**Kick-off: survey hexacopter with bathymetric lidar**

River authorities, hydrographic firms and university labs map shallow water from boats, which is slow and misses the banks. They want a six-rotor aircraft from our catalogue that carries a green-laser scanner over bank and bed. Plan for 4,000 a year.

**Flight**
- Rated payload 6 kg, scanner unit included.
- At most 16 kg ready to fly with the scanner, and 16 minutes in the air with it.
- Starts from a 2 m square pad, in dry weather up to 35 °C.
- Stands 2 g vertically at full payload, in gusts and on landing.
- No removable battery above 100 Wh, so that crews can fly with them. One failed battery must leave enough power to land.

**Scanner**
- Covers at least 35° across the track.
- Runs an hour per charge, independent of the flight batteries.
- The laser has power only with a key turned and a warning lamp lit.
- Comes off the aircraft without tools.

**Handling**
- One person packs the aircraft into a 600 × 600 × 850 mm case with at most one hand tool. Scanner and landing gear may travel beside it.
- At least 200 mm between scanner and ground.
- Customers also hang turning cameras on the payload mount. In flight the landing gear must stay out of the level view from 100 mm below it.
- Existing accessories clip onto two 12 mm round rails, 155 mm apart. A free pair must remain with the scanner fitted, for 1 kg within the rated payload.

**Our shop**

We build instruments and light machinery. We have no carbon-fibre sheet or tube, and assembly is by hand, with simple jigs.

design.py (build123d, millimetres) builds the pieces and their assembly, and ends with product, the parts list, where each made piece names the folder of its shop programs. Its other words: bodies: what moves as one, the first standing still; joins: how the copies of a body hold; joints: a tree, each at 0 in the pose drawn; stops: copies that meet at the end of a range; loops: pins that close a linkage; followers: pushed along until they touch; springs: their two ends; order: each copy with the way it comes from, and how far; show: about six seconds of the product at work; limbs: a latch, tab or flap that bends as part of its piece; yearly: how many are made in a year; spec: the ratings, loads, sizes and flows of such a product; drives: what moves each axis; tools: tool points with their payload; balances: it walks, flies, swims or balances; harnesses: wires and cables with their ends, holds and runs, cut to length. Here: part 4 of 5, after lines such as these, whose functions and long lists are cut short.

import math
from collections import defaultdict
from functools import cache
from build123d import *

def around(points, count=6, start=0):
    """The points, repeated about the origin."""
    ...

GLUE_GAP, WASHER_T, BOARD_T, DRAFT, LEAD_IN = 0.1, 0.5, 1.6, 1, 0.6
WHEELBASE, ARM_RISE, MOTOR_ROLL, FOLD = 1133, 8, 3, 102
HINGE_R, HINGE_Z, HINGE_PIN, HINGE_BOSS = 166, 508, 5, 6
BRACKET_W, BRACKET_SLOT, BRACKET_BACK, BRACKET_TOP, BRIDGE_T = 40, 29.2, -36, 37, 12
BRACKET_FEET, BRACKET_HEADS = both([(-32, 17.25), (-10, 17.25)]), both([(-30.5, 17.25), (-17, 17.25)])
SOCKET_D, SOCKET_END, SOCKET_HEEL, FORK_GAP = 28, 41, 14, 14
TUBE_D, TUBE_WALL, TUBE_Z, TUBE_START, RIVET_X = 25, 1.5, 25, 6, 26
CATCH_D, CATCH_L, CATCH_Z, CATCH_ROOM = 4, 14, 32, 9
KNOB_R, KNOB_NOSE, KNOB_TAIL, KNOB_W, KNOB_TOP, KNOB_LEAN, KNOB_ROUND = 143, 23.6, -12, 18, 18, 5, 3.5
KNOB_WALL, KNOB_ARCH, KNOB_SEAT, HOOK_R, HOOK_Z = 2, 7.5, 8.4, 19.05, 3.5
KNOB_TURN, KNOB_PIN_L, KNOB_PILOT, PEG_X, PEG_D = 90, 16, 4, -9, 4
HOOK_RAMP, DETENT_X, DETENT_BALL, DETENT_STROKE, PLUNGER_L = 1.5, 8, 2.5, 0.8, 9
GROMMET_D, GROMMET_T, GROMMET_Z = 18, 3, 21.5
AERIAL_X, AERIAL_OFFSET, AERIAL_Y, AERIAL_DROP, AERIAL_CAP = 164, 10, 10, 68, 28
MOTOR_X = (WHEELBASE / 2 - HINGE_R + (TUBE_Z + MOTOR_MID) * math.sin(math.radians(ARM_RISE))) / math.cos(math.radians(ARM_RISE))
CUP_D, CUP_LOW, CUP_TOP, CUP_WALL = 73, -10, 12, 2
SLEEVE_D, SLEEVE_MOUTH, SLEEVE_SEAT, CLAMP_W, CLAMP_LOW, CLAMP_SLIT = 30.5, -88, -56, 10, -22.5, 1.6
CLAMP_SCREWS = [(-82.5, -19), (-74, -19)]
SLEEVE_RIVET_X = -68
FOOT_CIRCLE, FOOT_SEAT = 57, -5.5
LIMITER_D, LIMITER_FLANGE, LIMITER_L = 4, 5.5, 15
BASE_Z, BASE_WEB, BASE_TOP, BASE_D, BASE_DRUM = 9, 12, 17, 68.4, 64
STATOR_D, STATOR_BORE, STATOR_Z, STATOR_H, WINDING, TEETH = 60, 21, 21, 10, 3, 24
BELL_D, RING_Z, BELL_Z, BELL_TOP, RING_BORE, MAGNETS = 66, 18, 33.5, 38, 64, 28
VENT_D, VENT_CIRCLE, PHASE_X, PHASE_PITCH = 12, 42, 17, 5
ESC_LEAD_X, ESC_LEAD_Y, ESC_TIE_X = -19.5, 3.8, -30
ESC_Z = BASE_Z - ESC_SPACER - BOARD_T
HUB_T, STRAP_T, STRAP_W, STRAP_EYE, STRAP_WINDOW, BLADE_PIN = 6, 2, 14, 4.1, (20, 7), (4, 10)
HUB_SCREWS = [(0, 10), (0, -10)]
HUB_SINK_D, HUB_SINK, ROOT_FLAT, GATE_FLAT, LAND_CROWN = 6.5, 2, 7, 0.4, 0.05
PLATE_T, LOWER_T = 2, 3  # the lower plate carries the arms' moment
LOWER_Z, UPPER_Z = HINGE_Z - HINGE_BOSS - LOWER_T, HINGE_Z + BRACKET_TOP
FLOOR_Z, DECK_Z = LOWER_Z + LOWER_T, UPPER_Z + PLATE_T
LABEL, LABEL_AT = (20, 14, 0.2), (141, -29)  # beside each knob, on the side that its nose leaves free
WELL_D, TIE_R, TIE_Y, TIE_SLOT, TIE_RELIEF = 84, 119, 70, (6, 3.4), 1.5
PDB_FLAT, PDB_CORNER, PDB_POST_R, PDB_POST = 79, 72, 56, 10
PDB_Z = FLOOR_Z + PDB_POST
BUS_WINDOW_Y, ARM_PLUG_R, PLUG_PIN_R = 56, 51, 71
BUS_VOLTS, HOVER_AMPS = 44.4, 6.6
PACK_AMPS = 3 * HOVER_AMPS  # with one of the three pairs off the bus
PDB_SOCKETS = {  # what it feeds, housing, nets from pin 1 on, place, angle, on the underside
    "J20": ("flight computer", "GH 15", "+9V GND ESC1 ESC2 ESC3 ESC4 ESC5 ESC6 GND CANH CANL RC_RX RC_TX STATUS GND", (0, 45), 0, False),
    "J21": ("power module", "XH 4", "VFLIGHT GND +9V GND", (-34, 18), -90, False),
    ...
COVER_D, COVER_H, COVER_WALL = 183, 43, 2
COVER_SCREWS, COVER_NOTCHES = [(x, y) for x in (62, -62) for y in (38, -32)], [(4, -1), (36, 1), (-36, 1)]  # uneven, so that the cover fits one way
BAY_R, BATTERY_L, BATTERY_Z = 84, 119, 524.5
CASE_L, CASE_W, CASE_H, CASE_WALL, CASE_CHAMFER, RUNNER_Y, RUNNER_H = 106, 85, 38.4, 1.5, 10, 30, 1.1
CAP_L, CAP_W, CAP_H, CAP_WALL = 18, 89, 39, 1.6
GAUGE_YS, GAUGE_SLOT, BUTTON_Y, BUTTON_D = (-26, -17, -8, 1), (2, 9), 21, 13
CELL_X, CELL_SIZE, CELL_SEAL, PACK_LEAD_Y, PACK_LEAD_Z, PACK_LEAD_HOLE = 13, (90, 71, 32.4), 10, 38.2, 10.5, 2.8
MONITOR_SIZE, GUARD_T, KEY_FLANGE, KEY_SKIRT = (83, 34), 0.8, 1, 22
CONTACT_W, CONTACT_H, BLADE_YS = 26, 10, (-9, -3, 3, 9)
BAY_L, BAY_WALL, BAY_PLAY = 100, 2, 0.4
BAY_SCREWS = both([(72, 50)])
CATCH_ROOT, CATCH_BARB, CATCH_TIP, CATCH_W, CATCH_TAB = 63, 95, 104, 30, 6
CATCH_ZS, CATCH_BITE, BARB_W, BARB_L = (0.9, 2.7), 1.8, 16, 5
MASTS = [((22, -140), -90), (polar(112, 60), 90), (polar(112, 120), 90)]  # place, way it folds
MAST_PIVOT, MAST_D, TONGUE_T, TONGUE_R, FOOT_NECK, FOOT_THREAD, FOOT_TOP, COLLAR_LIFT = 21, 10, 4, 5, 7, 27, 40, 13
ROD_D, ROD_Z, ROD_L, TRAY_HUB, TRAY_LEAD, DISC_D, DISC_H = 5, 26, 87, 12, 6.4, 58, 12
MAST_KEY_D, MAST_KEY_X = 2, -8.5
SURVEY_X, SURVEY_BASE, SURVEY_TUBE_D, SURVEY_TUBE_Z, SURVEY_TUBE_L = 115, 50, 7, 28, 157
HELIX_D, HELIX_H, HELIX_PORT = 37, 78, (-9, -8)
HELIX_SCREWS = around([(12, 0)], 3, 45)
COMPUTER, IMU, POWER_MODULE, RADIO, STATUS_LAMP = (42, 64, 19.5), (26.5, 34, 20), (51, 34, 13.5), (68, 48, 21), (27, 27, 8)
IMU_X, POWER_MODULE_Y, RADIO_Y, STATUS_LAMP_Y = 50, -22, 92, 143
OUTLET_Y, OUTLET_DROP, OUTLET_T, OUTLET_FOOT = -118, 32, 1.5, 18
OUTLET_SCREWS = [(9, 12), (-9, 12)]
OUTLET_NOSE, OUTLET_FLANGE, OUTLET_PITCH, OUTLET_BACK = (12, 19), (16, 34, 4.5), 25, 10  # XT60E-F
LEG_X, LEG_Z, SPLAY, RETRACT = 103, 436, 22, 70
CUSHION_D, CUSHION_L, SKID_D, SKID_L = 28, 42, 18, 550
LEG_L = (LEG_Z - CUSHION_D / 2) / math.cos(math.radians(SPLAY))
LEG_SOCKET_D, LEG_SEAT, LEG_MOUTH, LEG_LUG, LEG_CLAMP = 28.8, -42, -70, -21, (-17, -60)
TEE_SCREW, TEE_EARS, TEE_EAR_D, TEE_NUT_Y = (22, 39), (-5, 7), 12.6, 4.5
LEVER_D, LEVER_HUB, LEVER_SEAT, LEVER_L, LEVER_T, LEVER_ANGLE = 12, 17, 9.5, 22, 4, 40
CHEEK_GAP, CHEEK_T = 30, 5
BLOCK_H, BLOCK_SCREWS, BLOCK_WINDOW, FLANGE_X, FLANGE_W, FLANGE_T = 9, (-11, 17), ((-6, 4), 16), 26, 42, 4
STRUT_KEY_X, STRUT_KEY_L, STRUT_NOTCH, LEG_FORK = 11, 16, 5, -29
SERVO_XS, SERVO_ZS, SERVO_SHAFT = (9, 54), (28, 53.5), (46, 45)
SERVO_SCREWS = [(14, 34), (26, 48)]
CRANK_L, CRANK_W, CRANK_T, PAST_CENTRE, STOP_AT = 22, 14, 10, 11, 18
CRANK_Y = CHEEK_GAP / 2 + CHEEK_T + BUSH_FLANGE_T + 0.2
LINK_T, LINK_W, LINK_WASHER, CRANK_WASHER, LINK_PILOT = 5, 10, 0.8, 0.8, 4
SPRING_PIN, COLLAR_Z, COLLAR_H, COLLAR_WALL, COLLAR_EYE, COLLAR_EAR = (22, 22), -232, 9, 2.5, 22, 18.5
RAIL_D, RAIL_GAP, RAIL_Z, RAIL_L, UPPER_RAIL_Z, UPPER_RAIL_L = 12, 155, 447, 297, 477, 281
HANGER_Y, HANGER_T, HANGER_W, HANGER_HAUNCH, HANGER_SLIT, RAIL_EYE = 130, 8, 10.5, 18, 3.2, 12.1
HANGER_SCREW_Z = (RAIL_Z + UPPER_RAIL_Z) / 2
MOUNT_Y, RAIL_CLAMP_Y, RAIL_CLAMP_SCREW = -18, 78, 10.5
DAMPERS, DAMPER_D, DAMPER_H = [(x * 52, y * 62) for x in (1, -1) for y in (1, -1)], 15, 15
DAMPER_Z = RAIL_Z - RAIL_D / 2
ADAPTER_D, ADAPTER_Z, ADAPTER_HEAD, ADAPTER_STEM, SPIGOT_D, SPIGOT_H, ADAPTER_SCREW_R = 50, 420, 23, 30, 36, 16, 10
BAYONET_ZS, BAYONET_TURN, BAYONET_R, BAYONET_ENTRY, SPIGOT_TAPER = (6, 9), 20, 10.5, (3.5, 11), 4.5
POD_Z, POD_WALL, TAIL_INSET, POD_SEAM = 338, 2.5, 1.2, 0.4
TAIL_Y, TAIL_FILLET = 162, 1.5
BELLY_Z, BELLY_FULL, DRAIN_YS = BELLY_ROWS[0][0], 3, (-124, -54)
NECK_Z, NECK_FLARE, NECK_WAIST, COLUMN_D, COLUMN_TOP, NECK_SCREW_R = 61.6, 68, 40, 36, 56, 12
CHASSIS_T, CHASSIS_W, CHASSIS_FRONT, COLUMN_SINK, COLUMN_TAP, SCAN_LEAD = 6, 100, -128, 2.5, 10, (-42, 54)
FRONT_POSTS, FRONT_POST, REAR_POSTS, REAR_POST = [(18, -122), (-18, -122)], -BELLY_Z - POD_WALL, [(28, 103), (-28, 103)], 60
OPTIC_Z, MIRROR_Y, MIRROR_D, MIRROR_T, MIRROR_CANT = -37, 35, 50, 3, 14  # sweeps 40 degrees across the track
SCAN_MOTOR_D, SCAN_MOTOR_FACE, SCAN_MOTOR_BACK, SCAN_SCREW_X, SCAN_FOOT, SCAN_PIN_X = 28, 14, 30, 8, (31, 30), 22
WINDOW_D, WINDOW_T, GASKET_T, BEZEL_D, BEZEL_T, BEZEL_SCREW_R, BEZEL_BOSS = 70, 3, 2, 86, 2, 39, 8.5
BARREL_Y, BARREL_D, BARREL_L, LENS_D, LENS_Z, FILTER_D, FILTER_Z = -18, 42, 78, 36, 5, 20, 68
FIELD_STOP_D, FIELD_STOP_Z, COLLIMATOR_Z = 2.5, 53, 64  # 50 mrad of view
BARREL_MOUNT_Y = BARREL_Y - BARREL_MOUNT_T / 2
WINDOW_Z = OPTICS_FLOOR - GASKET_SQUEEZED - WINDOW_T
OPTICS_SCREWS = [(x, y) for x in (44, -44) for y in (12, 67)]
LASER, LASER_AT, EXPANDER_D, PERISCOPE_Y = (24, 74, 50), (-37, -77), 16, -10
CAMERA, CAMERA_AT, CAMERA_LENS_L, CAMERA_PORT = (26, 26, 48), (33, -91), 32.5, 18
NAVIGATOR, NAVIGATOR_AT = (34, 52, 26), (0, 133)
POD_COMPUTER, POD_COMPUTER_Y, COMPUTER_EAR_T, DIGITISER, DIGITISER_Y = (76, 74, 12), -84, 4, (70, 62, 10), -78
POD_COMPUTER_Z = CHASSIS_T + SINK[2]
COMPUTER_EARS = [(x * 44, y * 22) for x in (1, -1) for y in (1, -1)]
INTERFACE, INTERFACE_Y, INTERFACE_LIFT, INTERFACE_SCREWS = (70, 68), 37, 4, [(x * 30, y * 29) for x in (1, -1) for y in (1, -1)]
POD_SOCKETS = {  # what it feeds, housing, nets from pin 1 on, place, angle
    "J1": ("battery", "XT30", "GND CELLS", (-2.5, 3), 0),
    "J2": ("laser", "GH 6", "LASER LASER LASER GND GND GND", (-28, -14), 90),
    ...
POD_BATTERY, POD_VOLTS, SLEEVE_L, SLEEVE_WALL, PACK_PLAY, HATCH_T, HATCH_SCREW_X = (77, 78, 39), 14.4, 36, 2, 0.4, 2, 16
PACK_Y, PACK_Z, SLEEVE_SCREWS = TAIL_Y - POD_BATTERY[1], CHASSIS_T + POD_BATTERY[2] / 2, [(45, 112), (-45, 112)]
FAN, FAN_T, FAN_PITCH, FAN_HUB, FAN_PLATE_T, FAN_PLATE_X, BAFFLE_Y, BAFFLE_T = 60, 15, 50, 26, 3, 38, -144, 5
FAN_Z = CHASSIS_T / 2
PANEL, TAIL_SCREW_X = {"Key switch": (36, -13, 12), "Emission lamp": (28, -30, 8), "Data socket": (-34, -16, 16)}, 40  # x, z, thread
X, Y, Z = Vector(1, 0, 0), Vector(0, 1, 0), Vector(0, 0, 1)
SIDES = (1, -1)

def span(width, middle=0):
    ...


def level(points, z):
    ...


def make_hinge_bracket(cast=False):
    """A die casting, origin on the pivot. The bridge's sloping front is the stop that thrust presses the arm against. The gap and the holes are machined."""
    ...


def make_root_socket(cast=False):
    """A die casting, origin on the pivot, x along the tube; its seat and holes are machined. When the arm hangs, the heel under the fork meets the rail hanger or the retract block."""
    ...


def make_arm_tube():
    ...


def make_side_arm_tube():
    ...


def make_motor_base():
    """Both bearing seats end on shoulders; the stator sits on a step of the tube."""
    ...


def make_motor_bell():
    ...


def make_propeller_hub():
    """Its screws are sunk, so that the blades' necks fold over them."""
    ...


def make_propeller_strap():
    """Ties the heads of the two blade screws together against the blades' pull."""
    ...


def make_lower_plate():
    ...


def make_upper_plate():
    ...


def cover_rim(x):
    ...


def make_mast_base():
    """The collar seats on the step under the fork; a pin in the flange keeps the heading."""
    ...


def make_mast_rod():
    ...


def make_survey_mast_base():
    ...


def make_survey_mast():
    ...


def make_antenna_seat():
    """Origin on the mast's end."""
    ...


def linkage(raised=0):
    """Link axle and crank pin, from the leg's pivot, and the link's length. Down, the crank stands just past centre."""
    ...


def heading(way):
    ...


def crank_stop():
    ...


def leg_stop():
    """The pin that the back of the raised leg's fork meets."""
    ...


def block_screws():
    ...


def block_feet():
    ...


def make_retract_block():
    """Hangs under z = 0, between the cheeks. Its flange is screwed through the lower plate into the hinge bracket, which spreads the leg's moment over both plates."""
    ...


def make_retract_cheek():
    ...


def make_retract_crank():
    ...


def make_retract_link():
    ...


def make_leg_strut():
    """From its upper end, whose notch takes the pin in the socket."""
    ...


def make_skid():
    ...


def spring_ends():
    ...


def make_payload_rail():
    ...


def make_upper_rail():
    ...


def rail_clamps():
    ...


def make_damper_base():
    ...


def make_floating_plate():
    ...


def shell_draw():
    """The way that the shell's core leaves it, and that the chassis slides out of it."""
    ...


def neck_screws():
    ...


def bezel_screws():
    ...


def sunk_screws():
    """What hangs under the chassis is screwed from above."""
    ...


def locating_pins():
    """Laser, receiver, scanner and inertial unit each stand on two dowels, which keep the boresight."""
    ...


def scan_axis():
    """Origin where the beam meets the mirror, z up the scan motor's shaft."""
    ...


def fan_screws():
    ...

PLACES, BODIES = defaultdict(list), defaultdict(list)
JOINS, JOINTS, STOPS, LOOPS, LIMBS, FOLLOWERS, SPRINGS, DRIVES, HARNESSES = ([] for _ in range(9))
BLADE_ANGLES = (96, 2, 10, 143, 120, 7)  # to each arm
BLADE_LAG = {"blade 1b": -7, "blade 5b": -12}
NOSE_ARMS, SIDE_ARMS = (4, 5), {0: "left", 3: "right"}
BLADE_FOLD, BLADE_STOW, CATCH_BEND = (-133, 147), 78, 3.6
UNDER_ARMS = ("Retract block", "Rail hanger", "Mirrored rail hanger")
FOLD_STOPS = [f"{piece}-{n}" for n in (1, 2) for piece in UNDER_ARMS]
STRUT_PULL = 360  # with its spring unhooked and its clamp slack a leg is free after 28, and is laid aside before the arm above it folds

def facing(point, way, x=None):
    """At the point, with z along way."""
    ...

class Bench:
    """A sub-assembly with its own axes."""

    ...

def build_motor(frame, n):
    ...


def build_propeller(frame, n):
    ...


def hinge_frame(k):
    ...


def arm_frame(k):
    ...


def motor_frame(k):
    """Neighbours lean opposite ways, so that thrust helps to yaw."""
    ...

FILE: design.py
def build_arm(k):
    n = k + 1
    arm = Bench(f"arm {n}", arm_frame(k), f"arm {n}")
    socket = arm.fit("Root socket")
    catch = arm.fit("Catch pin", Pos(0, 0, CATCH_Z), press=socket)
    tube = arm.fit("Side arm tube" if k in SIDE_ARMS else "Arm tube", facing((TUBE_START, 0, TUBE_Z), X, -Z) * Rot(0, 0, 180 * (k % 2)), X, 50, glue=socket)
    for side in SIDES:
        arm.several("Blind rivet", [(RIVET_X, side * SOCKET_D / 2, TUBE_Z)], Y * side)
        arm.fit("Pivot washer", facing((0, side * SOCKET_D / 2, 0), Y * side), Y * side, glue=socket)
    arm.fit("Arm grommet", facing((TUBE_START - GROMMET_T, 0, GROMMET_Z), X), -X, glue=socket)
    if k in SIDE_ARMS:
        holder = arm.fit("Aerial holder", Pos(AERIAL_X, 0, TUBE_Z), X, 220, glue=tube)
        arm.fit("Radio aerial", Pos(AERIAL_X + AERIAL_OFFSET, AERIAL_Y, TUBE_Z - AERIAL_DROP), -Z, glue=holder)
    stowed = {f"latch {n}": KNOB_TURN, f"rotor {n}": 90 - BLADE_ANGLES[k], f"blade {n}a": BLADE_STOW, f"blade {n}b": -BLADE_STOW - BLADE_LAG.get(f"blade {n}b", 0)}
    if k in SIDE_ARMS:
        stowed[f"{SIDE_ARMS[k]} strut"] = STRUT_PULL
    arm.joint(arm.body, "frame", (0, 0, 0), Y, range=[0, FOLD], after=stowed, holds_by=[f"Latch knob-{n}", catch])
    STOPS.extend({"joint": arm.body, "at": at, "between": [socket, other]} for at, other in ((0, f"Hinge bracket-{n}"), (FOLD, FOLD_STOPS[k])))
    tip = arm.shifted(arm_frame(k).inverse() * motor_frame(k))
    housing = tip.fit("Red motor housing" if k in NOSE_ARMS else "Motor housing", way=X, clamp=tube)
    tip.several("Sleeve rivet", [(SLEEVE_RIVET_X, 0, SLEEVE_D / 2)], Z)
    feet = around([(FOOT_CIRCLE / 2, 0)], 4, 45)
    JOINS.extend([limiter, housing, "press"] for limiter in tip.several("Compression limiter", level(feet, FOOT_SEAT), -Z))
    tip.fit("Lamp window", facing((CUP_D / 2 - CUP_WALL - 0.2, 0, 0), X, Z), X, glue=housing)
    tip.several("Button screw M3x16", [(x, -CLAMP_W / 2, z) for x, z in CLAMP_SCREWS], -Y)
    tip.several("Lock nut M3", [(x, CLAMP_W / 2, z) for x, z in CLAMP_SCREWS], Y)
    tip.take(build_motor(tip.frame, n), Z)
    tip.several("Cap screw M2.5x20", level(feet, BASE_Z - LIMITER_L), -Z, 30)
    hinge = arm.shifted(Rot(0, ARM_RISE, 0), "frame")
    hinge.fit("Hinge bracket", way=-X)
    seat, detent = (KNOB_R - HINGE_R + DETENT_X, 0, BRACKET_TOP + PLATE_T), f"detent {n}"
    _, ball = hinge.step([hinge.copy("Detent plunger", Pos(seat)), hinge.copy("Detent ball", Pos(seat), detent)], -Z, 50)
    hinge.joint(detent, "frame", seat, Z, "slide", range=[-DETENT_STROKE, 0])
    FOLLOWERS.append({"joint": detent, "between": [ball, f"Latch knob-{n}"], "toward": 1})
    hinge.several("Pivot screw", [(0, BRACKET_W / 2, 0)], -Y, 55)
    hinge.several("Lock nut M4", [(0, BRACKET_W / 2, 0)], Y)
    return arm


def battery_frame(k):
    return Rot(0, 0, 60 * k + 30) * Pos(BAY_R, 0, BATTERY_Z)


def build_battery(k):
    n = k + 1
    pack, upright = Bench(f"battery {n}", battery_frame(k), f"battery {n}"), lambda x, y=0: facing((x, y, 0), X, Y)
    lower = pack.fit("Case half")
    middle = CELL_X + (CELL_SIZE[0] - CELL_SEAL) / 2
    cushion = pack.fit("Cell pad", Pos(middle, 0, CASE_WALL - CASE_H / 2), glue=lower)  # adhesive on both faces
    cells = pack.fit("Cell stack", glue=cushion)
    pack.fit("Cell pad", Pos(middle, 0, CELL_SIZE[2] / 2), glue=cells)
    pack.fit("Pack socket", glue=lower)
    pack.fit("Monitor board", upright(CASE_L), X, solder=cells)
    upper = pack.fit("Case half", Rot(180, 0, 0), weld=lower)
    face, inside = Bench(f"battery face {n}", pack.frame, pack.body), BATTERY_L - CAP_WALL
    cap = face.fit("End cap", upright(BATTERY_L - CAP_L))
    face.fit("Power key", upright(inside, BUTTON_Y), -X)
    face.fit("Guard plate", upright(inside - KEY_FLANGE - GUARD_T), -X, glue=cap)
    pack.take(face, X)
    JOINS.extend([cap, half, "glue"] for half in (lower, upper))
    LIMBS.append({"name": f"catch {n}", "of": f"Battery bay-{n}", "box": [[CATCH_ROOT + 1, -CATCH_W / 2 - 1, -CATCH_TAB - 1], [CATCH_TIP + 1, CATCH_W / 2 + 1, 8]], "at": pack.point(CATCH_ROOT + 1, 0, FLOOR_Z + sum(CATCH_ZS) / 2 - BATTERY_Z), "axis": pack.way(Y), "range": [0, CATCH_BEND]})
    pack.joint(pack.body, "frame", (0, 0, 0), X, "slide", range=[0, CATCH_TIP + 6], comes_out=True, after={f"catch {n}": CATCH_BEND}, holds_by=[f"Battery bay-{n}", lower])
    return pack


def mast_frame(k):
    place, fold = MASTS[k]
    return Pos(*place, DECK_Z + MAST_PIVOT) * Rot(0, 0, fold)


def build_mast(k):
    name, lock = f"mast {k + 1}", f"mast collar {k + 1}"
    mast = Bench(name, mast_frame(k), name)
    base = mast.fit("Mast base", Pos(0, 0, -MAST_PIVOT), body="frame")
    mast.fit("Mast pin", Pos(MAST_KEY_X, 0, -MAST_PIVOT - PLATE_T), -Z, body="frame", press=base)
    foot = mast.fit("Mast foot")
    mast.fit("Dowel pin", facing((0, -4, 0), Y), Y, body="frame", press=base)
    collar = mast.fit("Mast collar", travel=50, body=lock)
    rod = mast.fit("Mast rod", Pos(0, 0, ROD_Z), glue=foot)
    tray = mast.fit("Disc tray", Pos(0, 0, ROD_Z + ROD_L), glue=rod)
    mast.fit("Navigation head", Pos(0, 0, ROD_Z + ROD_L + 2), glue=tray)
    mast.joint(name, "frame", (0, 0, 0), Y, range=[0, 90], after={lock: 360 * COLLAR_LIFT}, holds_by=[collar, base])
    mast.joint(lock, name, (0, 0, 0), Z, "screw", pitch=1, range=[0, 360 * (FOOT_THREAD + TONGUE_R)], comes_out=True)  # off its thread it stays captive on the rod
    return mast


def leg_frame(k):
    return Rot(0, 0, 60 * k) * Pos(LEG_X, 0, LEG_Z)


def crank_travel():
    return round((heading(linkage(RETRACT)[1] - Vector(SERVO_SHAFT)) - heading(linkage()[1] - Vector(SERVO_SHAFT))) % 360, 1)


def build_retract(k):
    leg, crank, link = (f"{SIDE_ARMS[k]} {part}" for part in ("leg", "crank", "link"))
    unit = Bench(f"{SIDE_ARMS[k]} retract", leg_frame(k))
    (axle, pin, _), shaft = linkage(), Vector(SERVO_SHAFT)
    at = lambda p, y=0: (tuple(p)[0], y, tuple(p)[1])
    flat = lambda p, near, t, side, angle=0: facing(at(p, side * (near + t / 2) + t / 2), -Y, X) * Rot(0, 0, angle)  # a plate on either side
    servo = unit.step([unit.copy("Retract servo"), unit.copy("Servo shaft", flat(shaft, 0, 0, 1, heading(pin - shaft)), crank)], X)
    for side in SIDES:
        cheek = unit.fit("Retract cheek", flat((0, 0), CHEEK_GAP / 2, CHEEK_T, side), Y * side)
        if side > 0:
            unit.fit("Spring anchor", facing(at(SPRING_PIN), Y), -Y)
        face = side * (CHEEK_GAP / 2 + CHEEK_T)
        unit.fit("Crank bush", facing(at(shaft, face), Y * side), Y * side, press=cheek)
        unit.several("Button screw M3x10", [at(p, face) for p in (*SERVO_SCREWS, SPRING_PIN)], Y * side)
        stop = unit.fit("Dowel pin", facing(at(crank_stop(), face - 4 * side), Y * side), Y * side, press=cheek)
        upper = unit.fit("Dowel pin", facing(at(leg_stop(), face), -Y * side), Y * side, press=cheek)
        arm = unit.fit("Retract crank", facing(at(shaft, side * CRANK_Y), Y * side, at(pin - shaft)), Y * side, body=crank)
        unit.several("Crank washer", [at(shaft, side * (CRANK_Y + CRANK_T))], Y * side, body=crank)
        unit.several("Button screw M3x8", [at(shaft, side * (CRANK_Y + CRANK_T + CRANK_WASHER))], Y * side, body=crank)
    hip = Bench(f"{SIDE_ARMS[k]} hip", unit.frame, leg)
    socket = hip.fit("Leg socket", Rot(0, -SPLAY, 0))
    hip.shifted(Rot(0, -SPLAY, 0)).fit("Strut pin", Pos(STRUT_KEY_X, 0, LEG_FORK - STRUT_KEY_L), press=socket)
    for side in SIDES:
        hip.fit("Pivot washer", facing((0, side * LEG_SOCKET_D / 2, 0), Y * side), Y * side, glue=socket)
    unit.take(hip, -Z, 40)
    unit.fit("Link axle", facing(at(axle), Y), Y, 60, leg, glue=socket)
    unit.several("Pivot screw", [(0, CHEEK_GAP / 2 + CHEEK_T, 0)], -Y, 55)
    unit.several("Lock nut M4", [(0, CHEEK_GAP / 2 + CHEEK_T, 0)], Y)
    for side in SIDES:
        ends = [(at(p, side * (CRANK_Y + CRANK_T)), body) for p, body in ((pin, crank), (axle, leg))]
        for spot, body in ends:
            unit.several("Link washer", [spot], Y * side, body=body)
        unit.fit("Retract link", flat(axle, CRANK_Y + CRANK_T + LINK_WASHER + 0.1, LINK_T, side, heading(pin - axle)), Y * side, body=link)
        for spot, body in ends:
            unit.several("Link screw", [Vector(spot) - Y * side * LINK_PILOT], Y * side, body=body)
    unit.joint(crank, "frame", at(shaft), -Y, range=[0, crank_travel()])
    unit.joint(link, crank, at(pin), -Y)
    unit.joint(leg, "frame", (0, 0, 0), -Y)
    LOOPS.append({"between": [link, leg], "at": unit.point(*at(axle)), "axis": unit.way(Y)})
    STOPS.extend([{"joint": crank, "at": 0, "between": [arm, stop]}, {"joint": crank, "at": crank_travel(), "between": [socket, upper]}])
    DRIVES.append({"joint": crank, "by": servo, "rated": 2, "peak": 3.2, "speed": 40, "brake": False})
    return unit, socket


def build_leg(k, socket):
    name = f"{SIDE_ARMS[k]} strut"
    leg = Bench(name, leg_frame(k) * Rot(0, -SPLAY, 0), name)
    foot = leg.shifted(Pos(0, 0, -LEG_L) * Rot(0, 0, 60 * k))  # both levers face forward
    tee = foot.fit("Skid tee")
    skid = foot.fit("Skid", facing((0, -SKID_L / 2, 0), Y), Y, SKID_L / 2 + 40, glue=tee)
    for side in SIDES:
        foot.fit("Skid cushion", facing((0, side * (SKID_L / 2 - CUSHION_L), 0), Y * side), Y * side, 50, glue=skid)
        foot.fit("Skid plug", facing((0, side * SKID_L / 2, 0), Y * side), Y * side, press=skid)
    strut = leg.fit("Leg strut", facing((0, 0, LEG_SEAT), -Z, X), clamp=tee)
    leg.fit("Spring collar", Pos(0, 0, COLLAR_Z), travel=210, clamp=strut)
    leg.several("Button screw M3x16", [(CLAMP_W / 2, -COLLAR_EAR, COLLAR_Z + COLLAR_H / 2)], X)
    leg.several("Lock nut M3", [(-CLAMP_W / 2, -COLLAR_EAR, COLLAR_Z + COLLAR_H / 2)], -X)
    x, z = TEE_SCREW
    foot.fit("Lock nut M4", facing((x, TEE_NUT_Y, z), Y, X), Y)
    foot.fit("Clamp lever", facing((x, TEE_EARS[0], z), -Y, X) * Rot(0, 0, -90 - LEVER_ANGLE), -Y)
    foot.fit("Lever screw", facing((x, TEE_EARS[0] - LEVER_SEAT, z), -Y, X) * Rot(0, 0, -90 - LEVER_ANGLE), -Y)
    leg.joint(name, f"{SIDE_ARMS[k]} leg", (0, 0, LEG_SEAT), -Z, "slide", range=[0, STRUT_PULL], comes_out=True, lifted=True, holds_by=[socket, strut])
    return leg


def build_scanner():
    scanner = Bench("scanner", Pos(0, 0, POD_Z))
    scanner.fit("Scanner bracket")
    axis = scanner.shifted(scan_axis().location)
    motor = axis.step([axis.copy("Scan motor"), axis.copy("Scan shaft", body="scan")], -Z)
    axis.several("Button screw M3x8", [(side * SCAN_SCREW_X, 4, SCAN_MOTOR_BACK + 4) for side in SIDES], Z)
    hub = axis.fit("Mirror hub", way=-Z, body="scan")
    axis.several("Set screw", [(9.5, 0, 10)], X, body="scan")
    axis.fit("Scan mirror", Rot(MIRROR_CANT, 0, 0), -Z, body="scan", glue=hub)
    axis.joint("scan", "frame", (0, 0, SCAN_MOTOR_FACE), Z)
    DRIVES.append({"joint": "scan", "by": motor, "rated": 0.03, "peak": 0.08, "speed": 1200 * 6, "brake": False})
    return scanner


def build_receiver():
    receiver = Bench("receiver", Pos(0, 0, POD_Z))
    mount = receiver.fit("Barrel mount", Pos(0, BARREL_MOUNT_Y, 0))
    axis = receiver.shifted(facing((0, BARREL_Y, OPTIC_Z), -Y, X))
    barrel = axis.fit("Receiver barrel", travel=60, glue=mount)
    axis.fit("Receiver lens", Pos(0, 0, LENS_Z), -Z)
    axis.fit("Lens ring", Pos(0, 0, LENS_Z - 3), -Z)
    axis.fit("Collimator", Pos(0, 0, COLLIMATOR_Z))
    axis.fit("Green filter", Pos(0, 0, FILTER_Z))
    axis.fit("Detector", glue=barrel)
    receiver.fit("Periscope", Pos(0, PERISCOPE_Y, OPTIC_Z), Y, glue=mount)  # bonded by its two ground faces
    sender = Bench("transmitter", receiver.frame)
    laser = sender.fit("Laser", Pos(*LASER_AT, -LASER[2]))
    expander = sender.fit("Beam expander", facing((LASER_AT[0], LASER_AT[1] + LASER[1] / 2, OPTIC_Z), Y), Y, glue=laser)  # screws into the laser and is locked there
    receiver.take(sender, -Y)
    JOINS.append([expander, mount, "glue"])  # a bead of silicone, which cures once both stand on their dowels
    return receiver

def build_pod():
    pod, sunk = Bench("pod", Pos(0, 0, POD_Z)), CHASSIS_T - 2
    chassis = pod.fit("Optical chassis")
    JOINS.extend([pin, chassis, "press"] for pin in pod.several("Locating pin", level(locating_pins(), CHASSIS_T), -Z))
    pod.fit("Pod column", Pos(0, MOUNT_Y, CHASSIS_T))
    pod.several("Button screw M4x12", [(x, y + MOUNT_Y, COLUMN_SINK) for x, y in neck_screws()], -Z)
    pod.take(build_receiver(), -Z)
    for piece, size, place in (("Camera", CAMERA, CAMERA_AT), ("Pod navigator", NAVIGATOR, NAVIGATOR_AT)):
        pod.fit(piece, Pos(*place, -size[2]), -Z)
    pod.several("Long pod post", level(FRONT_POSTS, 0), -Z, 90)
    pod.several("Pod post", level(REAR_POSTS, 0), -Z, 60)
    pod.several("Button screw M3x10", level(sunk_screws(), sunk), Z)
    pod.take(build_scanner(), -Z)
    pod.several("Button screw M3x8", [(side * SCAN_FOOT[0], SCAN_FOOT[1], -4) for side in SIDES], -Z)
    pod.fit("Fan plate", facing((0, CHASSIS_FRONT, FAN_Z), -Y, X), -Y)
    fan = pod.shifted(facing((0, CHASSIS_FRONT - FAN_PLATE_T, FAN_Z), -Y, X))
    fan.several("Button screw M3x8", around([(FAN_PLATE_X, 0, 0)], 2), Z)
    DRIVES.append({"joint": "fan", "by": fan.step([fan.copy("Fan frame"), fan.copy("Fan rotor", body="fan")], Z), "rated": 0.001, "peak": 0.002, "speed": 6000 * 6, "brake": False})
    fan.several("Button screw M3x20", level(fan_screws(), FAN_T), Z)
    pod.fit("Fan baffle", facing((0, BAFFLE_Y, 0), Y, X), -Y, glue="Fan frame-1")  # self-adhesive
    fan.joint("fan", "frame", (0, 0, 0), Z)
    pod.fit("Heat sink", Pos(0, POD_COMPUTER_Y, CHASSIS_T))  # with thermal paste on both faces
    computer = pod.fit("Pod computer", Pos(0, POD_COMPUTER_Y, POD_COMPUTER_Z))
    pod.several("Button screw M3x25", [(x, y + POD_COMPUTER_Y, POD_COMPUTER_Z + COMPUTER_EAR_T) for x, y in COMPUTER_EARS], Z, 40)
    pod.fit("Digitiser", Pos(0, DIGITISER_Y, POD_COMPUTER_Z + POD_COMPUTER[2]), glue=computer)  # plugs onto the computer and is held by its own screws
    corners = [(x, y + INTERFACE_Y) for x, y in INTERFACE_SCREWS]
    pod.several("Board spacer", level(corners, CHASSIS_T), Z)
    pod.fit("Interface board", Pos(0, INTERFACE_Y, CHASSIS_T + INTERFACE_LIFT))
    pod.several("Button screw M3x10", level(corners, CHASSIS_T + INTERFACE_LIFT + BOARD_T), Z)
    sleeve, slot = pod.fit("Battery sleeve"), facing((0, PACK_Y, PACK_Z), Y, X)
    pod.several("Button screw M3x8", level(SLEEVE_SCREWS, CHASSIS_T + 3), Z, 45)
    pod.fit("Pod plug", slot, Y, 45, glue=sleeve)
    cover = pod.fit("Optics cover", way=-Z, travel=90)
    pod.several("Tapping screw", level(OPTICS_SCREWS, sunk), Z)
    gasket = pod.fit("Window gasket", Pos(0, MIRROR_Y, WINDOW_Z + WINDOW_T), -Z, glue=cover)  # adhesive on both faces
    pod.fit("Scan window", Pos(0, MIRROR_Y, WINDOW_Z), -Z, glue=gasket)
    pod.fit("Window bezel", Pos(0, MIRROR_Y, WINDOW_Z - BEZEL_T), -Z)
    pod.several("Tapping screw", [(x, y + MIRROR_Y, WINDOW_Z - BEZEL_T) for x, y in bezel_screws()], -Z)
    tail = Bench("pod tail", pod.frame)
    tail.fit("Pod tail")
    for (piece, (x, z, _)), nut in zip(PANEL.items(), ("Key switch nut", "Lamp nut", "Data socket nut")):
        tail.fit(piece, facing((x, TAIL_Y, z), Y, X), Y)
        tail.several(nut, [(x, TAIL_Y - POD_WALL, z)], -Y)
    pod.take(tail, Y, 260)
    pod.several("Button screw M3x8", [(side * TAIL_SCREW_X, TAIL_Y, CHASSIS_T / 2) for side in SIDES], Y)
    neck = pod.fit("Pod neck", Pos(0, MOUNT_Y, NECK_Z))
    for side, z in zip(SIDES, BAYONET_ZS):
        pod.fit("Bayonet pin", facing((0, MOUNT_Y + side * BAYONET_R, ADAPTER_Z - POD_Z + z), Y * side), Y * side, press=neck)
    pod.several("Cap screw M4x20", [(x, y + MOUNT_Y, NECK_Z + 7) for x, y in neck_screws()], Z, 55)
    front = Bench("pod shell", pod.frame)
    shell = front.fit("Pod shell")
    front.fit("Pod nose", way=-Y, glue=shell)
    port = Bench("camera port", pod.frame * Pos(*CAMERA_AT, BELLY_Z))
    port.fit("Camera window", glue=port.fit("Camera hood", glue=shell))
    front.take(port, -Z)
    pod.take(front, -shell_draw(), 320)
    pod.several("Button screw M3x10", level(FRONT_POSTS, BELLY_Z) + level(REAR_POSTS, -REAR_POST - POD_WALL), -Z, 55)
    pod.fit("Pod battery", slot, Y, POD_BATTERY[1] + 20)
    pod.fit("Battery hatch", slot * Pos(0, 0, POD_BATTERY[1]), Y)
    pod.several("Hatch screw", [(x, TAIL_Y + HATCH_T, CHASSIS_T / 2) for x in span(2 * HATCH_SCREW_X)], Y)
    return pod


def build_upper_deck():
    deck = Bench("upper deck", Pos(0, 0, DECK_Z))
    plate = deck.fit("Upper plate", Pos(0, 0, -PLATE_T))
    for k in range(6):
        deck.fit("Warning label", Rot(0, 0, 60 * k) * Pos(*LABEL_AT, 0), glue=plate)
    for k in range(len(MASTS)):
        deck.take(build_mast(k), Z)
    survey, top = deck.shifted(Pos(SURVEY_X, 0, 0)), SURVEY_TUBE_Z + SURVEY_TUBE_L
    base = survey.fit("Survey mast base")
    tube = survey.fit("Survey mast", Pos(0, 0, SURVEY_TUBE_Z), glue=base)
    survey.fit("Antenna seat", Pos(0, 0, top), glue=tube)
    survey.fit("Survey antenna", Pos(0, 0, top + 4))
    survey.several("Button screw M3x8", level(HELIX_SCREWS, top), -Z)
    deck.several("Mast screw", level([place for place, _ in MASTS] + [(SURVEY_X, 0)], -PLATE_T), -Z)
    deck.several("Board post", level(COVER_SCREWS, 0), Z)
    deck.several("Button screw M3x6", level(COVER_SCREWS, -PLATE_T), -Z)
    deck.fit("Flight computer", glue=plate)  # the cased units and the navigation heads sit on double-sided foam tape
    for side in SIDES:
        deck.fit("Inertial unit", Pos(side * IMU_X, 0, 0), glue=plate)
    deck.fit("Power module", facing((0, POWER_MODULE_Y, -PLATE_T), -Z, X), -Z, glue=plate)
    return deck


def build_payload_mount():
    mount, top = Bench("payload mount", Pos(0, MOUNT_Y, DAMPER_Z)), DAMPER_H + 2 * PLATE_T
    mount.fit("Damper base", Pos(0, 0, -PLATE_T))
    mount.several("Damper", level(DAMPERS, 0), Z)
    mount.several("Button screw M4x6", level(DAMPERS, -PLATE_T), -Z)
    mount.fit("Floating plate", Pos(0, 0, DAMPER_H))
    mount.several("Button screw M4x8", level(DAMPERS, top), Z)
    mount.fit("Pod adapter", Pos(0, 0, ADAPTER_Z - DAMPER_Z), -Z)
    mount.several("Button screw M4x10", around([(ADAPTER_SCREW_R, 0, top)], 3, 90), Z)
    return mount


def hang_payload_mount(craft):
    for side, arms in zip(SIDES, ((1, 5), (2, 4))):
        x = side * RAIL_GAP / 2
        for piece, length, z in (("Upper rail", UPPER_RAIL_L, UPPER_RAIL_Z), ("Payload rail", RAIL_L, RAIL_Z)):
            rail = craft.fit(piece, facing((x, -length / 2, z), Y), Y, length + 10)
            JOINS.extend([FOLD_STOPS[k], rail, "clamp"] for k in arms)
            for way in SIDES:
                craft.fit("Rail plug", facing((x, way * length / 2, z), Y * way), Y * way, 20, press=rail)
        craft.several("Button screw M3x16", [(x + side * HANGER_W / 2, y, HANGER_SCREW_Z) for y in span(2 * HANGER_Y)], X * side)
        craft.several("Lock nut M3", [(x - side * HANGER_W / 2, y, HANGER_SCREW_Z) for y in span(2 * HANGER_Y)], -X * side)
        saddles = [craft.copy("Rail clamp", facing((x, y, RAIL_Z), -Z, X)) for y in span(2 * RAIL_CLAMP_Y, MOUNT_Y)]
        craft.steps.append({"put": saddles, "path": [[0, 0, RAIL_D + 1], [side * 120, 0, 0]]})
    craft.take(build_payload_mount(), -Z)
    craft.several("Button screw M3x8", [(x + side * RAIL_CLAMP_SCREW, y + MOUNT_Y, DAMPER_Z - PLATE_T) for x, y in rail_clamps() for side in SIDES], -Z)


def build_aircraft():
    craft = Bench("aircraft")
    plate = craft.fit("Lower plate", Pos(0, 0, LOWER_Z))
    posts = around([(PDB_POST_R, 0)], 6, 30)
    craft.several("Board post", level(posts, FLOOR_Z), Z)
    craft.several("Button screw M3x8", level(posts, LOWER_Z), -Z)
    for k in range(6):
        craft.take(build_arm(k), Z)
        under = craft.shifted(leg_frame(k) * Pos(0, 0, LOWER_Z - LEG_Z))
        if k in SIDE_ARMS:
            under.fit("Retract block", way=-Z)
            under.several("Button screw M3x12", level(block_feet(), -FLANGE_T), -Z)
        else:
            craft.fit(UNDER_ARMS[k % 3], Rot(0, 0, 180 * (k // 3)) * Pos(SIDES[k % 3 - 1] * RAIL_GAP / 2, HANGER_Y, LOWER_Z), -Z)
            under.several("Button screw M3x12", level(block_feet()[1:3], -FLANGE_T), -Z)
            under.several("Button screw M3x8", level(block_feet()[::3], 0), -Z)
    sockets = {}
    for k in SIDE_ARMS:
        unit, sockets[k] = build_retract(k)
        craft.take(unit, -Z)
        for side in SIDES:
            craft.shifted(leg_frame(k)).several("Button screw M4x12", [(x, side * (CHEEK_GAP / 2 + CHEEK_T), z) for x, z in block_screws()], Y * side, 16)
    craft.fit("Radio", Pos(0, RADIO_Y, LOWER_Z - RADIO[2]), -Z, glue=plate)
    craft.fit("Status lamp", facing((0, STATUS_LAMP_Y, LOWER_Z), -Z, X), -Z, glue=plate)
    power = Bench("distribution")
    board = power.fit("Distribution board", Pos(0, 0, PDB_Z))
    for k in range(6):
        power.fit("Bay plug", battery_frame(k), solder=board)
    craft.take(power, Z)
    craft.several("Button screw M3x6", level(posts, PDB_Z + BOARD_T), Z, 40)
    for k in range(6):
        bay = craft.shifted(battery_frame(k) * Pos(0, 0, FLOOR_Z - BATTERY_Z))
        bay.fit("Battery bay", way=X, travel=BAY_L)
        bay.several("Tapping screw", level(BAY_SCREWS, -LOWER_T), -Z)
    outlet = Bench("outlet", Pos(0, OUTLET_Y, LOWER_Z))
    outlet.fit("Outlet bracket")
    outlet.fit("Power outlet", facing((0, 0, -OUTLET_DROP), -Y, X), Y)
    outlet.several("Button screw M2.5x6", [(0, 0, z) for z in span(OUTLET_PITCH, -OUTLET_DROP)], -Y)
    craft.take(outlet, -Z)
    craft.several("Button screw M3x10", [(x, y + OUTLET_Y, FLOOR_Z) for x, y in OUTLET_SCREWS], Z, 55)
    craft.several("Lock nut M3", [(x, y + OUTLET_Y, LOWER_Z - OUTLET_T) for x, y in OUTLET_SCREWS], -Z)
    craft.take(build_upper_deck(), Z)
    for k in range(6):
        craft.shifted(hinge_frame(k)).several("Button screw M3x8", level(BRACKET_HEADS, DECK_Z - HINGE_Z), Z, 40)
        latch, name = craft.shifted(Rot(0, 0, 60 * k) * Pos(KNOB_R, 0, DECK_Z)), f"latch {k + 1}"
        knob = latch.fit("Latch knob", body=name)
        latch.fit("Wave washer", Pos(0, 0, KNOB_SEAT))
        latch.fit("Knob screw", Pos(0, 0, -PLATE_T - KNOB_PILOT))
        latch.joint(name, "frame", (0, 0, 0), Z, range=[0, KNOB_TURN], holds_by=[f"Detent ball-{k + 1}", knob])
    craft.steps.append({"put": [craft.copy("Top cover", Pos(0, 0, DECK_Z))], "path": [[0, 0, COVER_H], [-280, -100, 0]]})  # in between the masts
    craft.several("Button screw M3x6", level(COVER_SCREWS, DECK_Z + PDB_POST + COVER_WALL), Z, 35)
    for k, side in SIDE_ARMS.items():
        leg = craft.shifted(leg_frame(k) * Rot(0, -SPLAY, 0), f"{side} leg")
        leg.take(build_leg(k, sockets[k]), -Z)
        leg.several("Cap screw M3x12", [(LEG_CLAMP[0], -5, LEG_CLAMP[1])], -Y)
        upright, (top, low) = craft.shifted(leg_frame(k)), (Vector(p.X, 0, p.Y) for p in spring_ends())
        spring = upright.fit("Leg spring", facing(top, low - top, (low - top).cross(Y)), X)
        SPRINGS.append({"copy": spring, "from": ["frame", upright.point(*top)], "to": [f"{side} strut", upright.point(*low)]})
    hang_payload_mount(craft)
    craft.take(build_pod(), -Z)
    craft.steps[-1]["turn"] = {"at": [0, MOUNT_Y, ADAPTER_Z], "axis": [0, 0, 1], "angle": BAYONET_TURN}
    lock = craft.copy("Thumb screw", facing((-ADAPTER_D / 2, MOUNT_Y, ADAPTER_Z + SPIGOT_H / 2), -X))
    craft.steps.append({"put": [lock], "path": [[-18, 0, 0], [0, 0, -6], [0, -RAIL_L, 0]]})
    for k in range(6):
        rotor = craft.shifted(motor_frame(k) * Rot(0, 0, BLADE_ANGLES[k]), f"rotor {k + 1}")
        rotor.take(build_propeller(rotor.frame, k + 1), Z)
        rotor.several("Button screw M3x8", level(HUB_SCREWS, BELL_TOP + HUB_T - HUB_SINK), Z)
    for k in range(6):
        craft.shifted(battery_frame(k)).take(build_battery(k), X, BATTERY_L)
    return craft


AIRCRAFT = build_aircraft()


#
# Rail     source                                         volts  amps               feeds
# VBAT     six 6S packs in three series pairs             44.4   40 hover, 120 peak six speed controllers (arm harnesses), each its motor (phase leads)
# VFLIGHT  VBAT through a 3 A fuse                        44.4   0.5                power module
# VAUX     VBAT through a 3 A fuse                        44.4   1.4                the 18 V converter
# VLEGS    VBAT through a 2 A fuse                        44.4   0.9 peak           the 8.4 V converter
# +18V     converter on the distribution board            18     3                  the accessory outlet alone, through 4 A (VOUTLET)
# +8V4     converter on the distribution board            8.4    4 peak             two retract servos; LEG1 and LEG2 come from the board's controller
# +9V      power module                                   9      1.9                flight computer; the radio through 1.5 A (VRADIO), the status lamp through 0.5 A (VLAMP)
# +5V      flight computer                                5      0.5                inertial units and navigation heads, on their CAN leads
# +14V4    the pod's own pack through an 8 A fuse         14.4   5.7                the rails below; the pack's key switches the pod on
# VPC      +14V4 through a 3 A fuse                       14.4   1.5                computer, and from it camera and data socket
# +12V     converter on the interface board, behind 3 A   12     1.5                digitiser, and from it the detector; the fan through 0.5 A (VFAN)
# VSENSE   +14V4 through a 1.5 A fuse                     14.4   0.7                navigator with the survey antenna, scanner with its encoder
# EMISSION +14V4, while the key is on                     14.4   0.02               emission lamp; it counts as lit while it draws 10 to 30 mA
# LASER    +14V4, while FIRE is high and the lamp is lit  14.4   2.1                laser, through 4 A
# There is no stop button: a stick command stops the motors over ESC1 to ESC6, and each pack's key opens its own minus.
# The pod's computer holds FIRE only above the eye-safe height and while the pilot allows it over its command radio.

CAN_CORES = [["+5V", "1", "1", "red", 0.2], ["CANH", "2", "2", "yellow", 0.02], ["CANL", "3", "3", "green", 0.02], ["GND", "4", "4", "black", 0.2]]
SIGNAL_COLOURS = "white yellow green blue orange violet grey brown".split()
CRAFT, POD = Bench("wiring"), Bench("pod wiring", Pos(0, 0, POD_Z))


def end(bench, on, by, at, out, row=None, **more):
    return {"on": on, "by": by, "at": bench.point(*at), "out": bench.way(out), **({"row": bench.way(row)} if row else {}), **more}


def on_board(copy, ref, **more):
    return {"board": copy, "ref": ref, **more}


def tie(bench, on, at, along, **more):
    return {"tie": on, "at": bench.point(*at), "along": bench.way(along), **more}


def stuck(bench, on, at, along, by="tape", **more):
    return {"by": by, "on": on, "at": bench.point(*at), "along": bench.way(along), **more}


def via(bench, *points):
    return [bench.point(*p) for p in points]


def harness(name, after, a, b, run, cover=None, **more):
    """From end a to end b; run is the lengths, points and holds between them."""
    way = ["a", *run, "b"]
    HARNESSES.append({"name": name, "after": after, "ends": {"a": a, "b": b}, "runs": [{"via": way, "cover": cover} if cover else way], **more})


def pin_to_pin(nets, size, amps):
    """The supply's current is shared by its pins."""
    nets, wires = nets.split(), []
    for pin, net in enumerate(nets, 1):
        colour = "black" if net == "GND" else "red" if net[0] in "+V" or net in ("LASER", "CELLS") else None
        wires.append([net, f"a.{pin}", f"b.{pin}", f"{size} {colour or SIGNAL_COLOURS[pin % 8]}", round(amps / nets.count(net), 2) if colour else 0.02])
    return wires


def feed(ref, after, unit, run, size, amps, cover=None, plug=None, **more):
    """From a socket of the distribution or the interface board to its unit."""
    board, (title, _, nets, *_) = ("Distribution board-1", PDB_SOCKETS[ref]) if ref in PDB_SOCKETS else ("Interface board-1", POD_SOCKETS[ref])
    harness(f"{title.capitalize()} lead", after, on_board(board, ref, **plug or {}), unit, run, cover, wires=pin_to_pin(nets, size, amps), **more)


def coax(d):
    return [{"kind": "coax", "d": d, "from": "a", "to": "b", "amps": 0.05}]


def can_cable():
    return [{"kind": "4x0.08 screened cable", "d": 2.4, "from": "a", "to": "b", "cores": CAN_CORES}]


def wire_arm(k):
    n, root, arm, motor = k + 1, Bench("", Rot(0, 0, 60 * k)), Bench("", arm_frame(k)), Bench("", motor_frame(k))
    controller = f"Speed controller-{n}"
    harness(f"Phase leads {n}", f"@controller {n}", end(motor, f"Stator-{n}", "lead", (PHASE_X, 0, STATOR_Z), -Z, Y, pitch=PHASE_PITCH), on_board(controller, "J2", out=motor.way(Z)), [24],
            wires=[[phase, f"a.{pin}", f"b.{pin}", f"AWG18 silicone {colour}", 11] for pin, (phase, colour) in enumerate(zip("UVW", ("black", "yellow", "red")), 1)])
    # The controller's leads go down the tube with the motor, and take their XT60 with its signal pin in the frame.
    harness(f"Arm harness {n}", f"Heat plate-{n}", on_board("Distribution board-1", f"J{n}", after="@distribution", fitted_in_place=True), on_board(controller, "J1", out=motor.way(-X)),
            [42, "deck", 460, *via(arm, (-12, -1, GROMMET_Z - 2), (15, -1, GROMMET_Z), (AERIAL_X, -5, TUBE_Z + 3), (MOTOR_X - 45, 0, TUBE_Z)), "tongue", 8.5], "braid",
            holds={"deck": tie(root, "Lower plate-1", (TIE_R, 0, FLOOR_Z + 3.2), X, after="@distribution"), "tongue": tie(motor, f"Heat plate-{n}", (ESC_TIE_X, 0, ESC_Z + BOARD_T + 3), X)},
            wires=[["VBAT", "a.2", "b.1", "AWG16 silicone red", 2 * HOVER_AMPS], ["GND>RETURN", "a.1", "b.3", "AWG16 silicone black", 2 * HOVER_AMPS], [f"ESC{n}>PWM", "a.3", "b.2", "AWG26 silicone white", 0.02]])
    if k in SIDE_ARMS:
        side, aerial = 1 - 2 * bool(k), f"Radio aerial-{1 + bool(k)}"
        hole, loop = AERIAL_X + AERIAL_OFFSET / 2, [(-12, 5, GROMMET_Z), (-28, 8, 29), (-40, 9, 22), (-33, 6, 6)]  # the slack for the fold lies behind the hinge
        harness(f"Aerial lead {SIDE_ARMS[k]}", aerial, end(arm, aerial, "lead", (AERIAL_X + AERIAL_OFFSET, AERIAL_Y, TUBE_Z - AERIAL_DROP + 8), Z),
                end(CRAFT, "Radio-1", "U.FL", (side * 22, RADIO_Y - RADIO[1] / 2, LOWER_Z - RADIO[2] / 2), -Y, exit=[side, 0, 0], after="Radio-1"),
                [299, *via(arm, (hole + 3, AERIAL_Y + 0.5, TUBE_Z - 16), (hole - 1, 7, TUBE_Z - 7), (hole - 12, 5, TUBE_Z - 3), (hole - 40, 8, TUBE_Z - 3), (50, 8, TUBE_Z - 4), (15, 4, GROMMET_Z), *loop), "deck", 72, "well", 90, *via(CRAFT, (side * 28, 22, LOWER_Z), (side * 35, 55, LOWER_Z - 10))],
                holds={"deck": tie(root, "Lower plate-1", (TIE_R, 3.3, FLOOR_Z + 0.6), X, after="@distribution"), "well": stuck(CRAFT, "Lower plate-1", (side * 52, 9, FLOOR_Z + 0.6), X, after="Radio-1")}, cables=coax(1.13))
        leg = Bench("", leg_frame(k))
        feed(f"J{22 + bool(k)}", "@distribution", end(leg, f"Retract servo-{1 + bool(k)}", "lead", (SERVO_XS[0], 0, SERVO_ZS[0] + 4), -X, Y), [106, *via(root, (36, 0, LOWER_Z - 18), (RAIL_GAP / 2, 0, UPPER_RAIL_Z - 10))], "AWG22 silicone", 2, "twisted")


def wire_battery(k):
    n, pack = k + 1, Bench("", battery_frame(k))
    for side, name, ref, z, wires in ((1, "plus", "J1", 0, [("VPACK", "AWG12 PTFE red", PACK_AMPS)]),
                                      (-1, "minus", "J2", PACK_LEAD_Z + 1, [("PACK-", "AWG12 PTFE black", PACK_AMPS), ("DATA_A", "AWG28 PTFE white", 0.02), ("DATA_K", "AWG28 PTFE blue", 0.02)])):
        harness(f"Pack {n} {name}", f"Monitor board-{n}", on_board(f"Monitor board-{n}", ref, out=pack.way(-X)), end(pack, f"Pack socket-{n}", "solder", (6, side * CONTACT_W / 2, 0), Y * side, Z, pitch=3),
                [125, *via(pack, (CASE_L - 12, side * PACK_LEAD_Y, z), (CELL_X + 7, side * PACK_LEAD_Y, 0), (CELL_X - 4, side * (PACK_LEAD_Y - 5), 0))],
                wires=[[net, f"a.{pin}", f"b.{pin}", size, amps] for pin, (net, size, amps) in enumerate(wires, 1)])


def wire_deck():
    deck, front = Bench("", Pos(0, 0, DECK_Z)), lambda x: end(deck, "Flight computer-1", "JST GH 4", (x, -COMPUTER[1] / 2, COMPUTER[2] / 2), -Y, X, keyed="one bus: any socket will do")
    sockets = [front(0), *(end(deck, f"Inertial unit-{n}", "JST GH 4", (side * IMU_X, IMU[1] / 2, IMU[2] / 2), Y, X) for n, side in enumerate(SIDES, 1))]
    for k, (socket, (x, way), side, inside) in enumerate(zip(sockets, COVER_NOTCHES, (-1, 1, -1), (38, 55, 55))):
        mast, rod, beside = Bench("", mast_frame(k)), f"Mast rod-{k + 1}", side * (ROD_D / 2 + 1.3)
        harness(f"Navigation lead {k + 1}", "Inertial unit-2", end(mast, f"Navigation head-{k + 1}", "lead", (0, side * TRAY_LEAD, ROD_Z + ROD_L + 2), -Z), {**socket, "fitted_in_place": True},
                [53, "rod", 150 if way < 0 else 110, *via(mast, (0, side * 11, 25), (0, side * 15, 0)), *via(deck, (x, way * cover_rim(x), 3)), "deck", inside],
                holds={"rod": tie(mast, rod, (0, beside, FOOT_TOP + 24), Z), "deck": tie(deck, "Upper plate-1", (x, way * TIE_Y, 1.3), Y)}, cables=can_cable())
    for n, side in enumerate(SIDES, 1):
        harness(f"Inertial lead {n}", "Inertial unit-2", end(deck, f"Inertial unit-{n}", "lead", (side * IMU_X, -IMU[1] / 2, IMU[2] / 2), -Y), front(side * 13), [80, *via(deck, (side * 32, -56, 10))], cables=can_cable())
    feed("J20", "@distribution", end(deck, "Flight computer-1", "JST GH 15", (0, COMPUTER[1] / 2, COMPUTER[2] / 2), Y, X, after="@upper deck"), [60, *via(deck, (0, BUS_WINDOW_Y, -1))], "AWG28 PTFE", 0.9, "braid")
    feed("J21", "@distribution", end(deck, "Power module-1", "lead", (-POWER_MODULE[0] / 2, POWER_MODULE_Y, -9), -X, Y), [125, *via(deck, (-56, -14, -9), (-54, 10, -9))], "AWG22 silicone", 1.9, "twisted")
    feed("J24", "@distribution", end(CRAFT, "Radio-1", "JST GH 6", (0, RADIO_Y - RADIO[1] / 2, LOWER_Z - RADIO[2] / 2), -Y, X), [39], "AWG28 PTFE", 0.9, "twisted")
    feed("J25", "@distribution", end(CRAFT, "Status lamp-1", "lead", (STATUS_LAMP[0] / 2, STATUS_LAMP_Y, LOWER_Z - 4), X, Y), [76, *via(CRAFT, (30, 36, LOWER_Z - 10)), "plate", 80, *via(CRAFT, (40, 125, LOWER_Z - 3))], "AWG28 PTFE", 0.1, "twisted",
         holds={"plate": stuck(CRAFT, "Lower plate-1", (42, RADIO_Y - 10, LOWER_Z - 1), Y)})
    feed("J26", "@outlet", end(CRAFT, "Power outlet-1", "solder", (0, OUTLET_Y + OUTLET_BACK, LOWER_Z - OUTLET_DROP), Y, Z, pitch=7.2), [101, *via(CRAFT, (-5, -45, LOWER_Z - 27))], "AWG18 silicone", 3)
    harness("Survey antenna lead", "Thumb screw-1", end(deck, "Survey antenna-1", "SMA", (SURVEY_X + HELIX_PORT[0], HELIX_PORT[1], SURVEY_TUBE_Z + SURVEY_TUBE_L - 4), -Z),
            end(POD, "Pod navigator-1", "SMA", (0, NAVIGATOR_AT[1] + NAVIGATOR[1] / 2 + 8, -NAVIGATOR[2] / 2), Y, exit=[1, 0, 0]),
            [85, "mast", 146, *via(CRAFT, (124, 2, 604), (166, 42, 562)), "bay", 189, *via(CRAFT, (167, 57, 470), (105, 72, 446)), "rail", 180, *via(CRAFT, (62, 146, 420), (46, 172, 352))],
            holds={"mast": tie(deck, "Survey mast-1", (SURVEY_X, -SURVEY_TUBE_D / 2 - 1.5, 88), Z), "bay": stuck(CRAFT.shifted(battery_frame(0)), "Battery bay-1", (BAY_L - 5, -CASE_W / 2 - 4, 0), Z),
                   "rail": tie(CRAFT, "Payload rail-1", (RAIL_GAP / 2, 110, RAIL_Z - RAIL_D / 2 - 1.5), Y)}, cables=coax(2.8))


def wire_pod():
    last, port_z, rear = "Pod plug-1", POD_COMPUTER_Z + POD_COMPUTER[2] / 2, POD_COMPUTER_Y + POD_COMPUTER[1] / 2
    panel = lambda piece, by, depth: end(POD, f"{piece}-1", by, (PANEL[piece][0], TAIL_Y - depth, PANEL[piece][1]), -Y, Z, pitch=3)
    feed("J1", last, end(POD, last, "lead", (0, PACK_Y - 8, PACK_Z), -Y, X), [51, *via(POD, (0, 50, 42))], "AWG18 silicone", 5.7)
    feed("J2", last, end(POD, "Laser-1", "JST GH 6", (LASER_AT[0] - LASER[0] / 2, LASER_AT[1] + 26, -6), -X, Y), [115, *via(POD, (-38, 20, 28), (-54, -5, 12), (-62, -38, -2))], "AWG26 PTFE", 2.1, "twisted")
    feed("J3", last, end(POD.shifted(scan_axis().location), "Scan motor-1", "lead", (-SCAN_MOTOR_D / 2, 0, 22), -X, Y), [55, *via(POD, (-35, 52, 29)), "seal", 55, *via(POD, (-38, 52, -20))], "AWG28 PTFE", 0.4, "twisted",
         {"fitted_in_place": True}, holds={"seal": stuck(POD, "Optical chassis-1", (*SCAN_LEAD, CHASSIS_T / 2), Z, "glue")})
    feed("J4", last, end(POD, "Pod computer-1", "JST GH 13", (27, rear, port_z), Y, X), [75, *via(POD, (18, 8, 34), (27, -18, 30))], "AWG26 PTFE", 1.5, "braid")
    feed("J5", last, end(POD, "Pod navigator-1", "JST GH 5", (0, NAVIGATOR_AT[1] - NAVIGATOR[1] / 2, -NAVIGATOR[2] / 2), -Y, X), [60, *via(POD, (40, 42, 29)), "edge", 110, *via(POD, (53, 74, -20), (20, 84, -16))], "AWG28 PTFE", 0.3, "twisted",
         holds={"edge": stuck(POD, "Optical chassis-1", (CHASSIS_W / 2 + 1.2, 48, CHASSIS_T / 2), Z)})
    feed("J7", last, end(POD, "Fan frame-1", "lead", (-FAN / 2, CHASSIS_FRONT - FAN_PLATE_T - 3, FAN_Z + 14), -X, Z), [60, *via(POD, (-28, 2, 25)), "chassis", 140, *via(POD, (-53, -48, 11), (-53, -122, 14))], "AWG28 PTFE", 0.25, "twisted",
         holds={"chassis": stuck(POD, "Optical chassis-1", (-46, -18, CHASSIS_T + 0.9), Y)})
    harness("Camera lead", last, end(POD, "Camera-1", "JST GH 6", (CAMERA_AT[0], CAMERA_AT[1] + CAMERA[1] / 2, -12), Y, X), end(POD, "Pod computer-1", "JST GH 6", (POD_COMPUTER[0] / 2, POD_COMPUTER_Y, port_z), X, Y),
            [85, *via(POD, (44, -60, -11), (58, -72, 6))], "twisted", wires=pin_to_pin("+5V GND DM DP TRIGGER STROBE", "AWG28 PTFE", 0.4))
    echo, trigger = (end(POD, "Digitiser-1", "U.FL", (side * 24, DIGITISER_Y - DIGITISER[1] / 2, POD_COMPUTER_Z + POD_COMPUTER[2] + 3), -Y, exit=[side, 0, 0], keyed="each lead reaches its own side only") for side in SIDES)
    harness("Detector lead", last, end(POD, "Detector-1", "lead", (13, BARREL_Y - BARREL_L - 13, OPTIC_Z), X), echo, [125, *via(POD, (42, -111, -28), (54, -113, 2), (48, -113, 32))], cables=coax(1.13))
    harness("Trigger lead", last, end(POD, "Laser-1", "lead", (LASER_AT[0] - LASER[0] / 2, LASER_AT[1] - 26, -6), -X), trigger, [80, *via(POD, (-60, -105, 8), (-50, -111, 32))], cables=coax(1.13))
    harness("Data lead", last, panel("Data socket", "lead", 16), end(POD, "Pod computer-1", "USB-C", (-29, rear, port_z), Y, X, after="@pod tail"),
            [116, *via(POD, (-51, 100, -12)), "edge", 82, *via(POD, (-52, 12, 16))], holds={"edge": stuck(POD, "Optical chassis-1", (-CHASSIS_W / 2 - 1.9, 40, CHASSIS_T / 2), Y, after="@pod tail")},
            cables=[{"kind": "USB cable", "d": 3.5, "from": "a", "to": "b", "amps": 0.9}])
    HARNESSES.append({
        "name": "Key switch and lamp leads", "after": last,
        "ends": {"a": on_board("Interface board-1", "J6"), "key": panel("Key switch", "solder", 20), "lamp": panel("Emission lamp", "lead", 16)},
        "runs": [{"via": ["a", 95, *via(POD, (40, 56, 28)), "edge", 22, "fork"], "cover": "twisted"},
                 {"via": ["fork", 55, *via(POD, (46, 116, -22)), "key"], "cover": "twisted"}, {"via": ["fork", 75, *via(POD, (42, 114, -36)), "lamp"], "cover": "twisted"}],
        "holds": {"edge": stuck(POD, "Optical chassis-1", (CHASSIS_W / 2 + 1.2, 84, CHASSIS_T / 2), Y), "fork": {"at": POD.point(CHASSIS_W / 2 + 2, 102, -6), "along": [0, 1, -1]}},
        "wires": [[net, f"a.{pin}", to, f"AWG28 PTFE {colour}", 0.02] for pin, (net, to, colour) in enumerate((("KEY", "key.1", "white"), ("ARMED", "key.2", "blue"), ("EMISSION", "lamp.1", "red"), ("GND", "lamp.2", "black")), 1)],
    })


for k in range(6):
    wire_arm(k)
    wire_battery(k)
wire_deck()
wire_pod()


def rotors(turns):
    return {f"rotor {n}": 360 * turns * (1 if n % 2 else -1) for n in range(1, 7)}


def retracts(angle):
    return {f"{side} crank": angle for side in SIDE_ARMS.values()}


if __name__ == "__main__":
    assembly = Compound(children=[
        *[at * make_lower_plate() for at in PLACES["Lower plate"]],  # Lower plate
        *[at * make_upper_plate() for at in PLACES["Upper plate"]],  # Upper plate
        *[at * make_arm_tube() for at in PLACES["Arm tube"]],  # Arm tube
        *[at * make_side_arm_tube() for at in PLACES["Side arm tube"]],  # Side arm tube
        *[at * make_leg_strut() for at in PLACES["Leg strut"]],  # Leg strut
        *[at * make_skid() for at in PLACES["Skid"]],  # Skid
        *[at * make_payload_rail() for at in PLACES["Payload rail"]],  # Payload rail
        *[at * make_upper_rail() for at in PLACES["Upper rail"]],  # Upper rail
        *[at * make_damper_base() for at in PLACES["Damper base"]],  # Damper base
        *[at * make_floating_plate() for at in PLACES["Floating plate"]],  # Floating plate
        *[at * make_mast_rod() for at in PLACES["Mast rod"]],  # Mast rod

        *[at * make_survey_mast() for at in PLACES["Survey mast"]],  # Survey mast
        *[at * make_hinge_bracket() for at in PLACES["Hinge bracket"]],  # Hinge bracket
        *[at * make_root_socket() for at in PLACES["Root socket"]],  # Root socket
        *[at * make_motor_base() for at in PLACES["Motor base"]],  # Motor base
        *[at * make_motor_bell() for at in PLACES["Motor bell"]],  # Motor bell
        *[at * make_propeller_hub() for at in PLACES["Propeller hub"]],  # Propeller hub
        *[at * make_propeller_strap() for at in PLACES["Propeller strap"]],  # Propeller strap
        *[at * make_mast_base() for at in PLACES["Mast base"]],  # Mast base
        *[at * make_survey_mast_base() for at in PLACES["Survey mast base"]],  # Survey mast base
        *[at * make_antenna_seat() for at in PLACES["Antenna seat"]],  # Antenna seat
        *[at * make_retract_block() for at in PLACES["Retract block"]],  # Retract block
        *[at * make_retract_cheek() for at in PLACES["Retract cheek"]],  # Retract cheek
        *[at * make_retract_crank() for at in PLACES["Retract crank"]],  # Retract crank
        *[at * make_retract_link() for at in PLACES["Retract link"]],  # Retract link
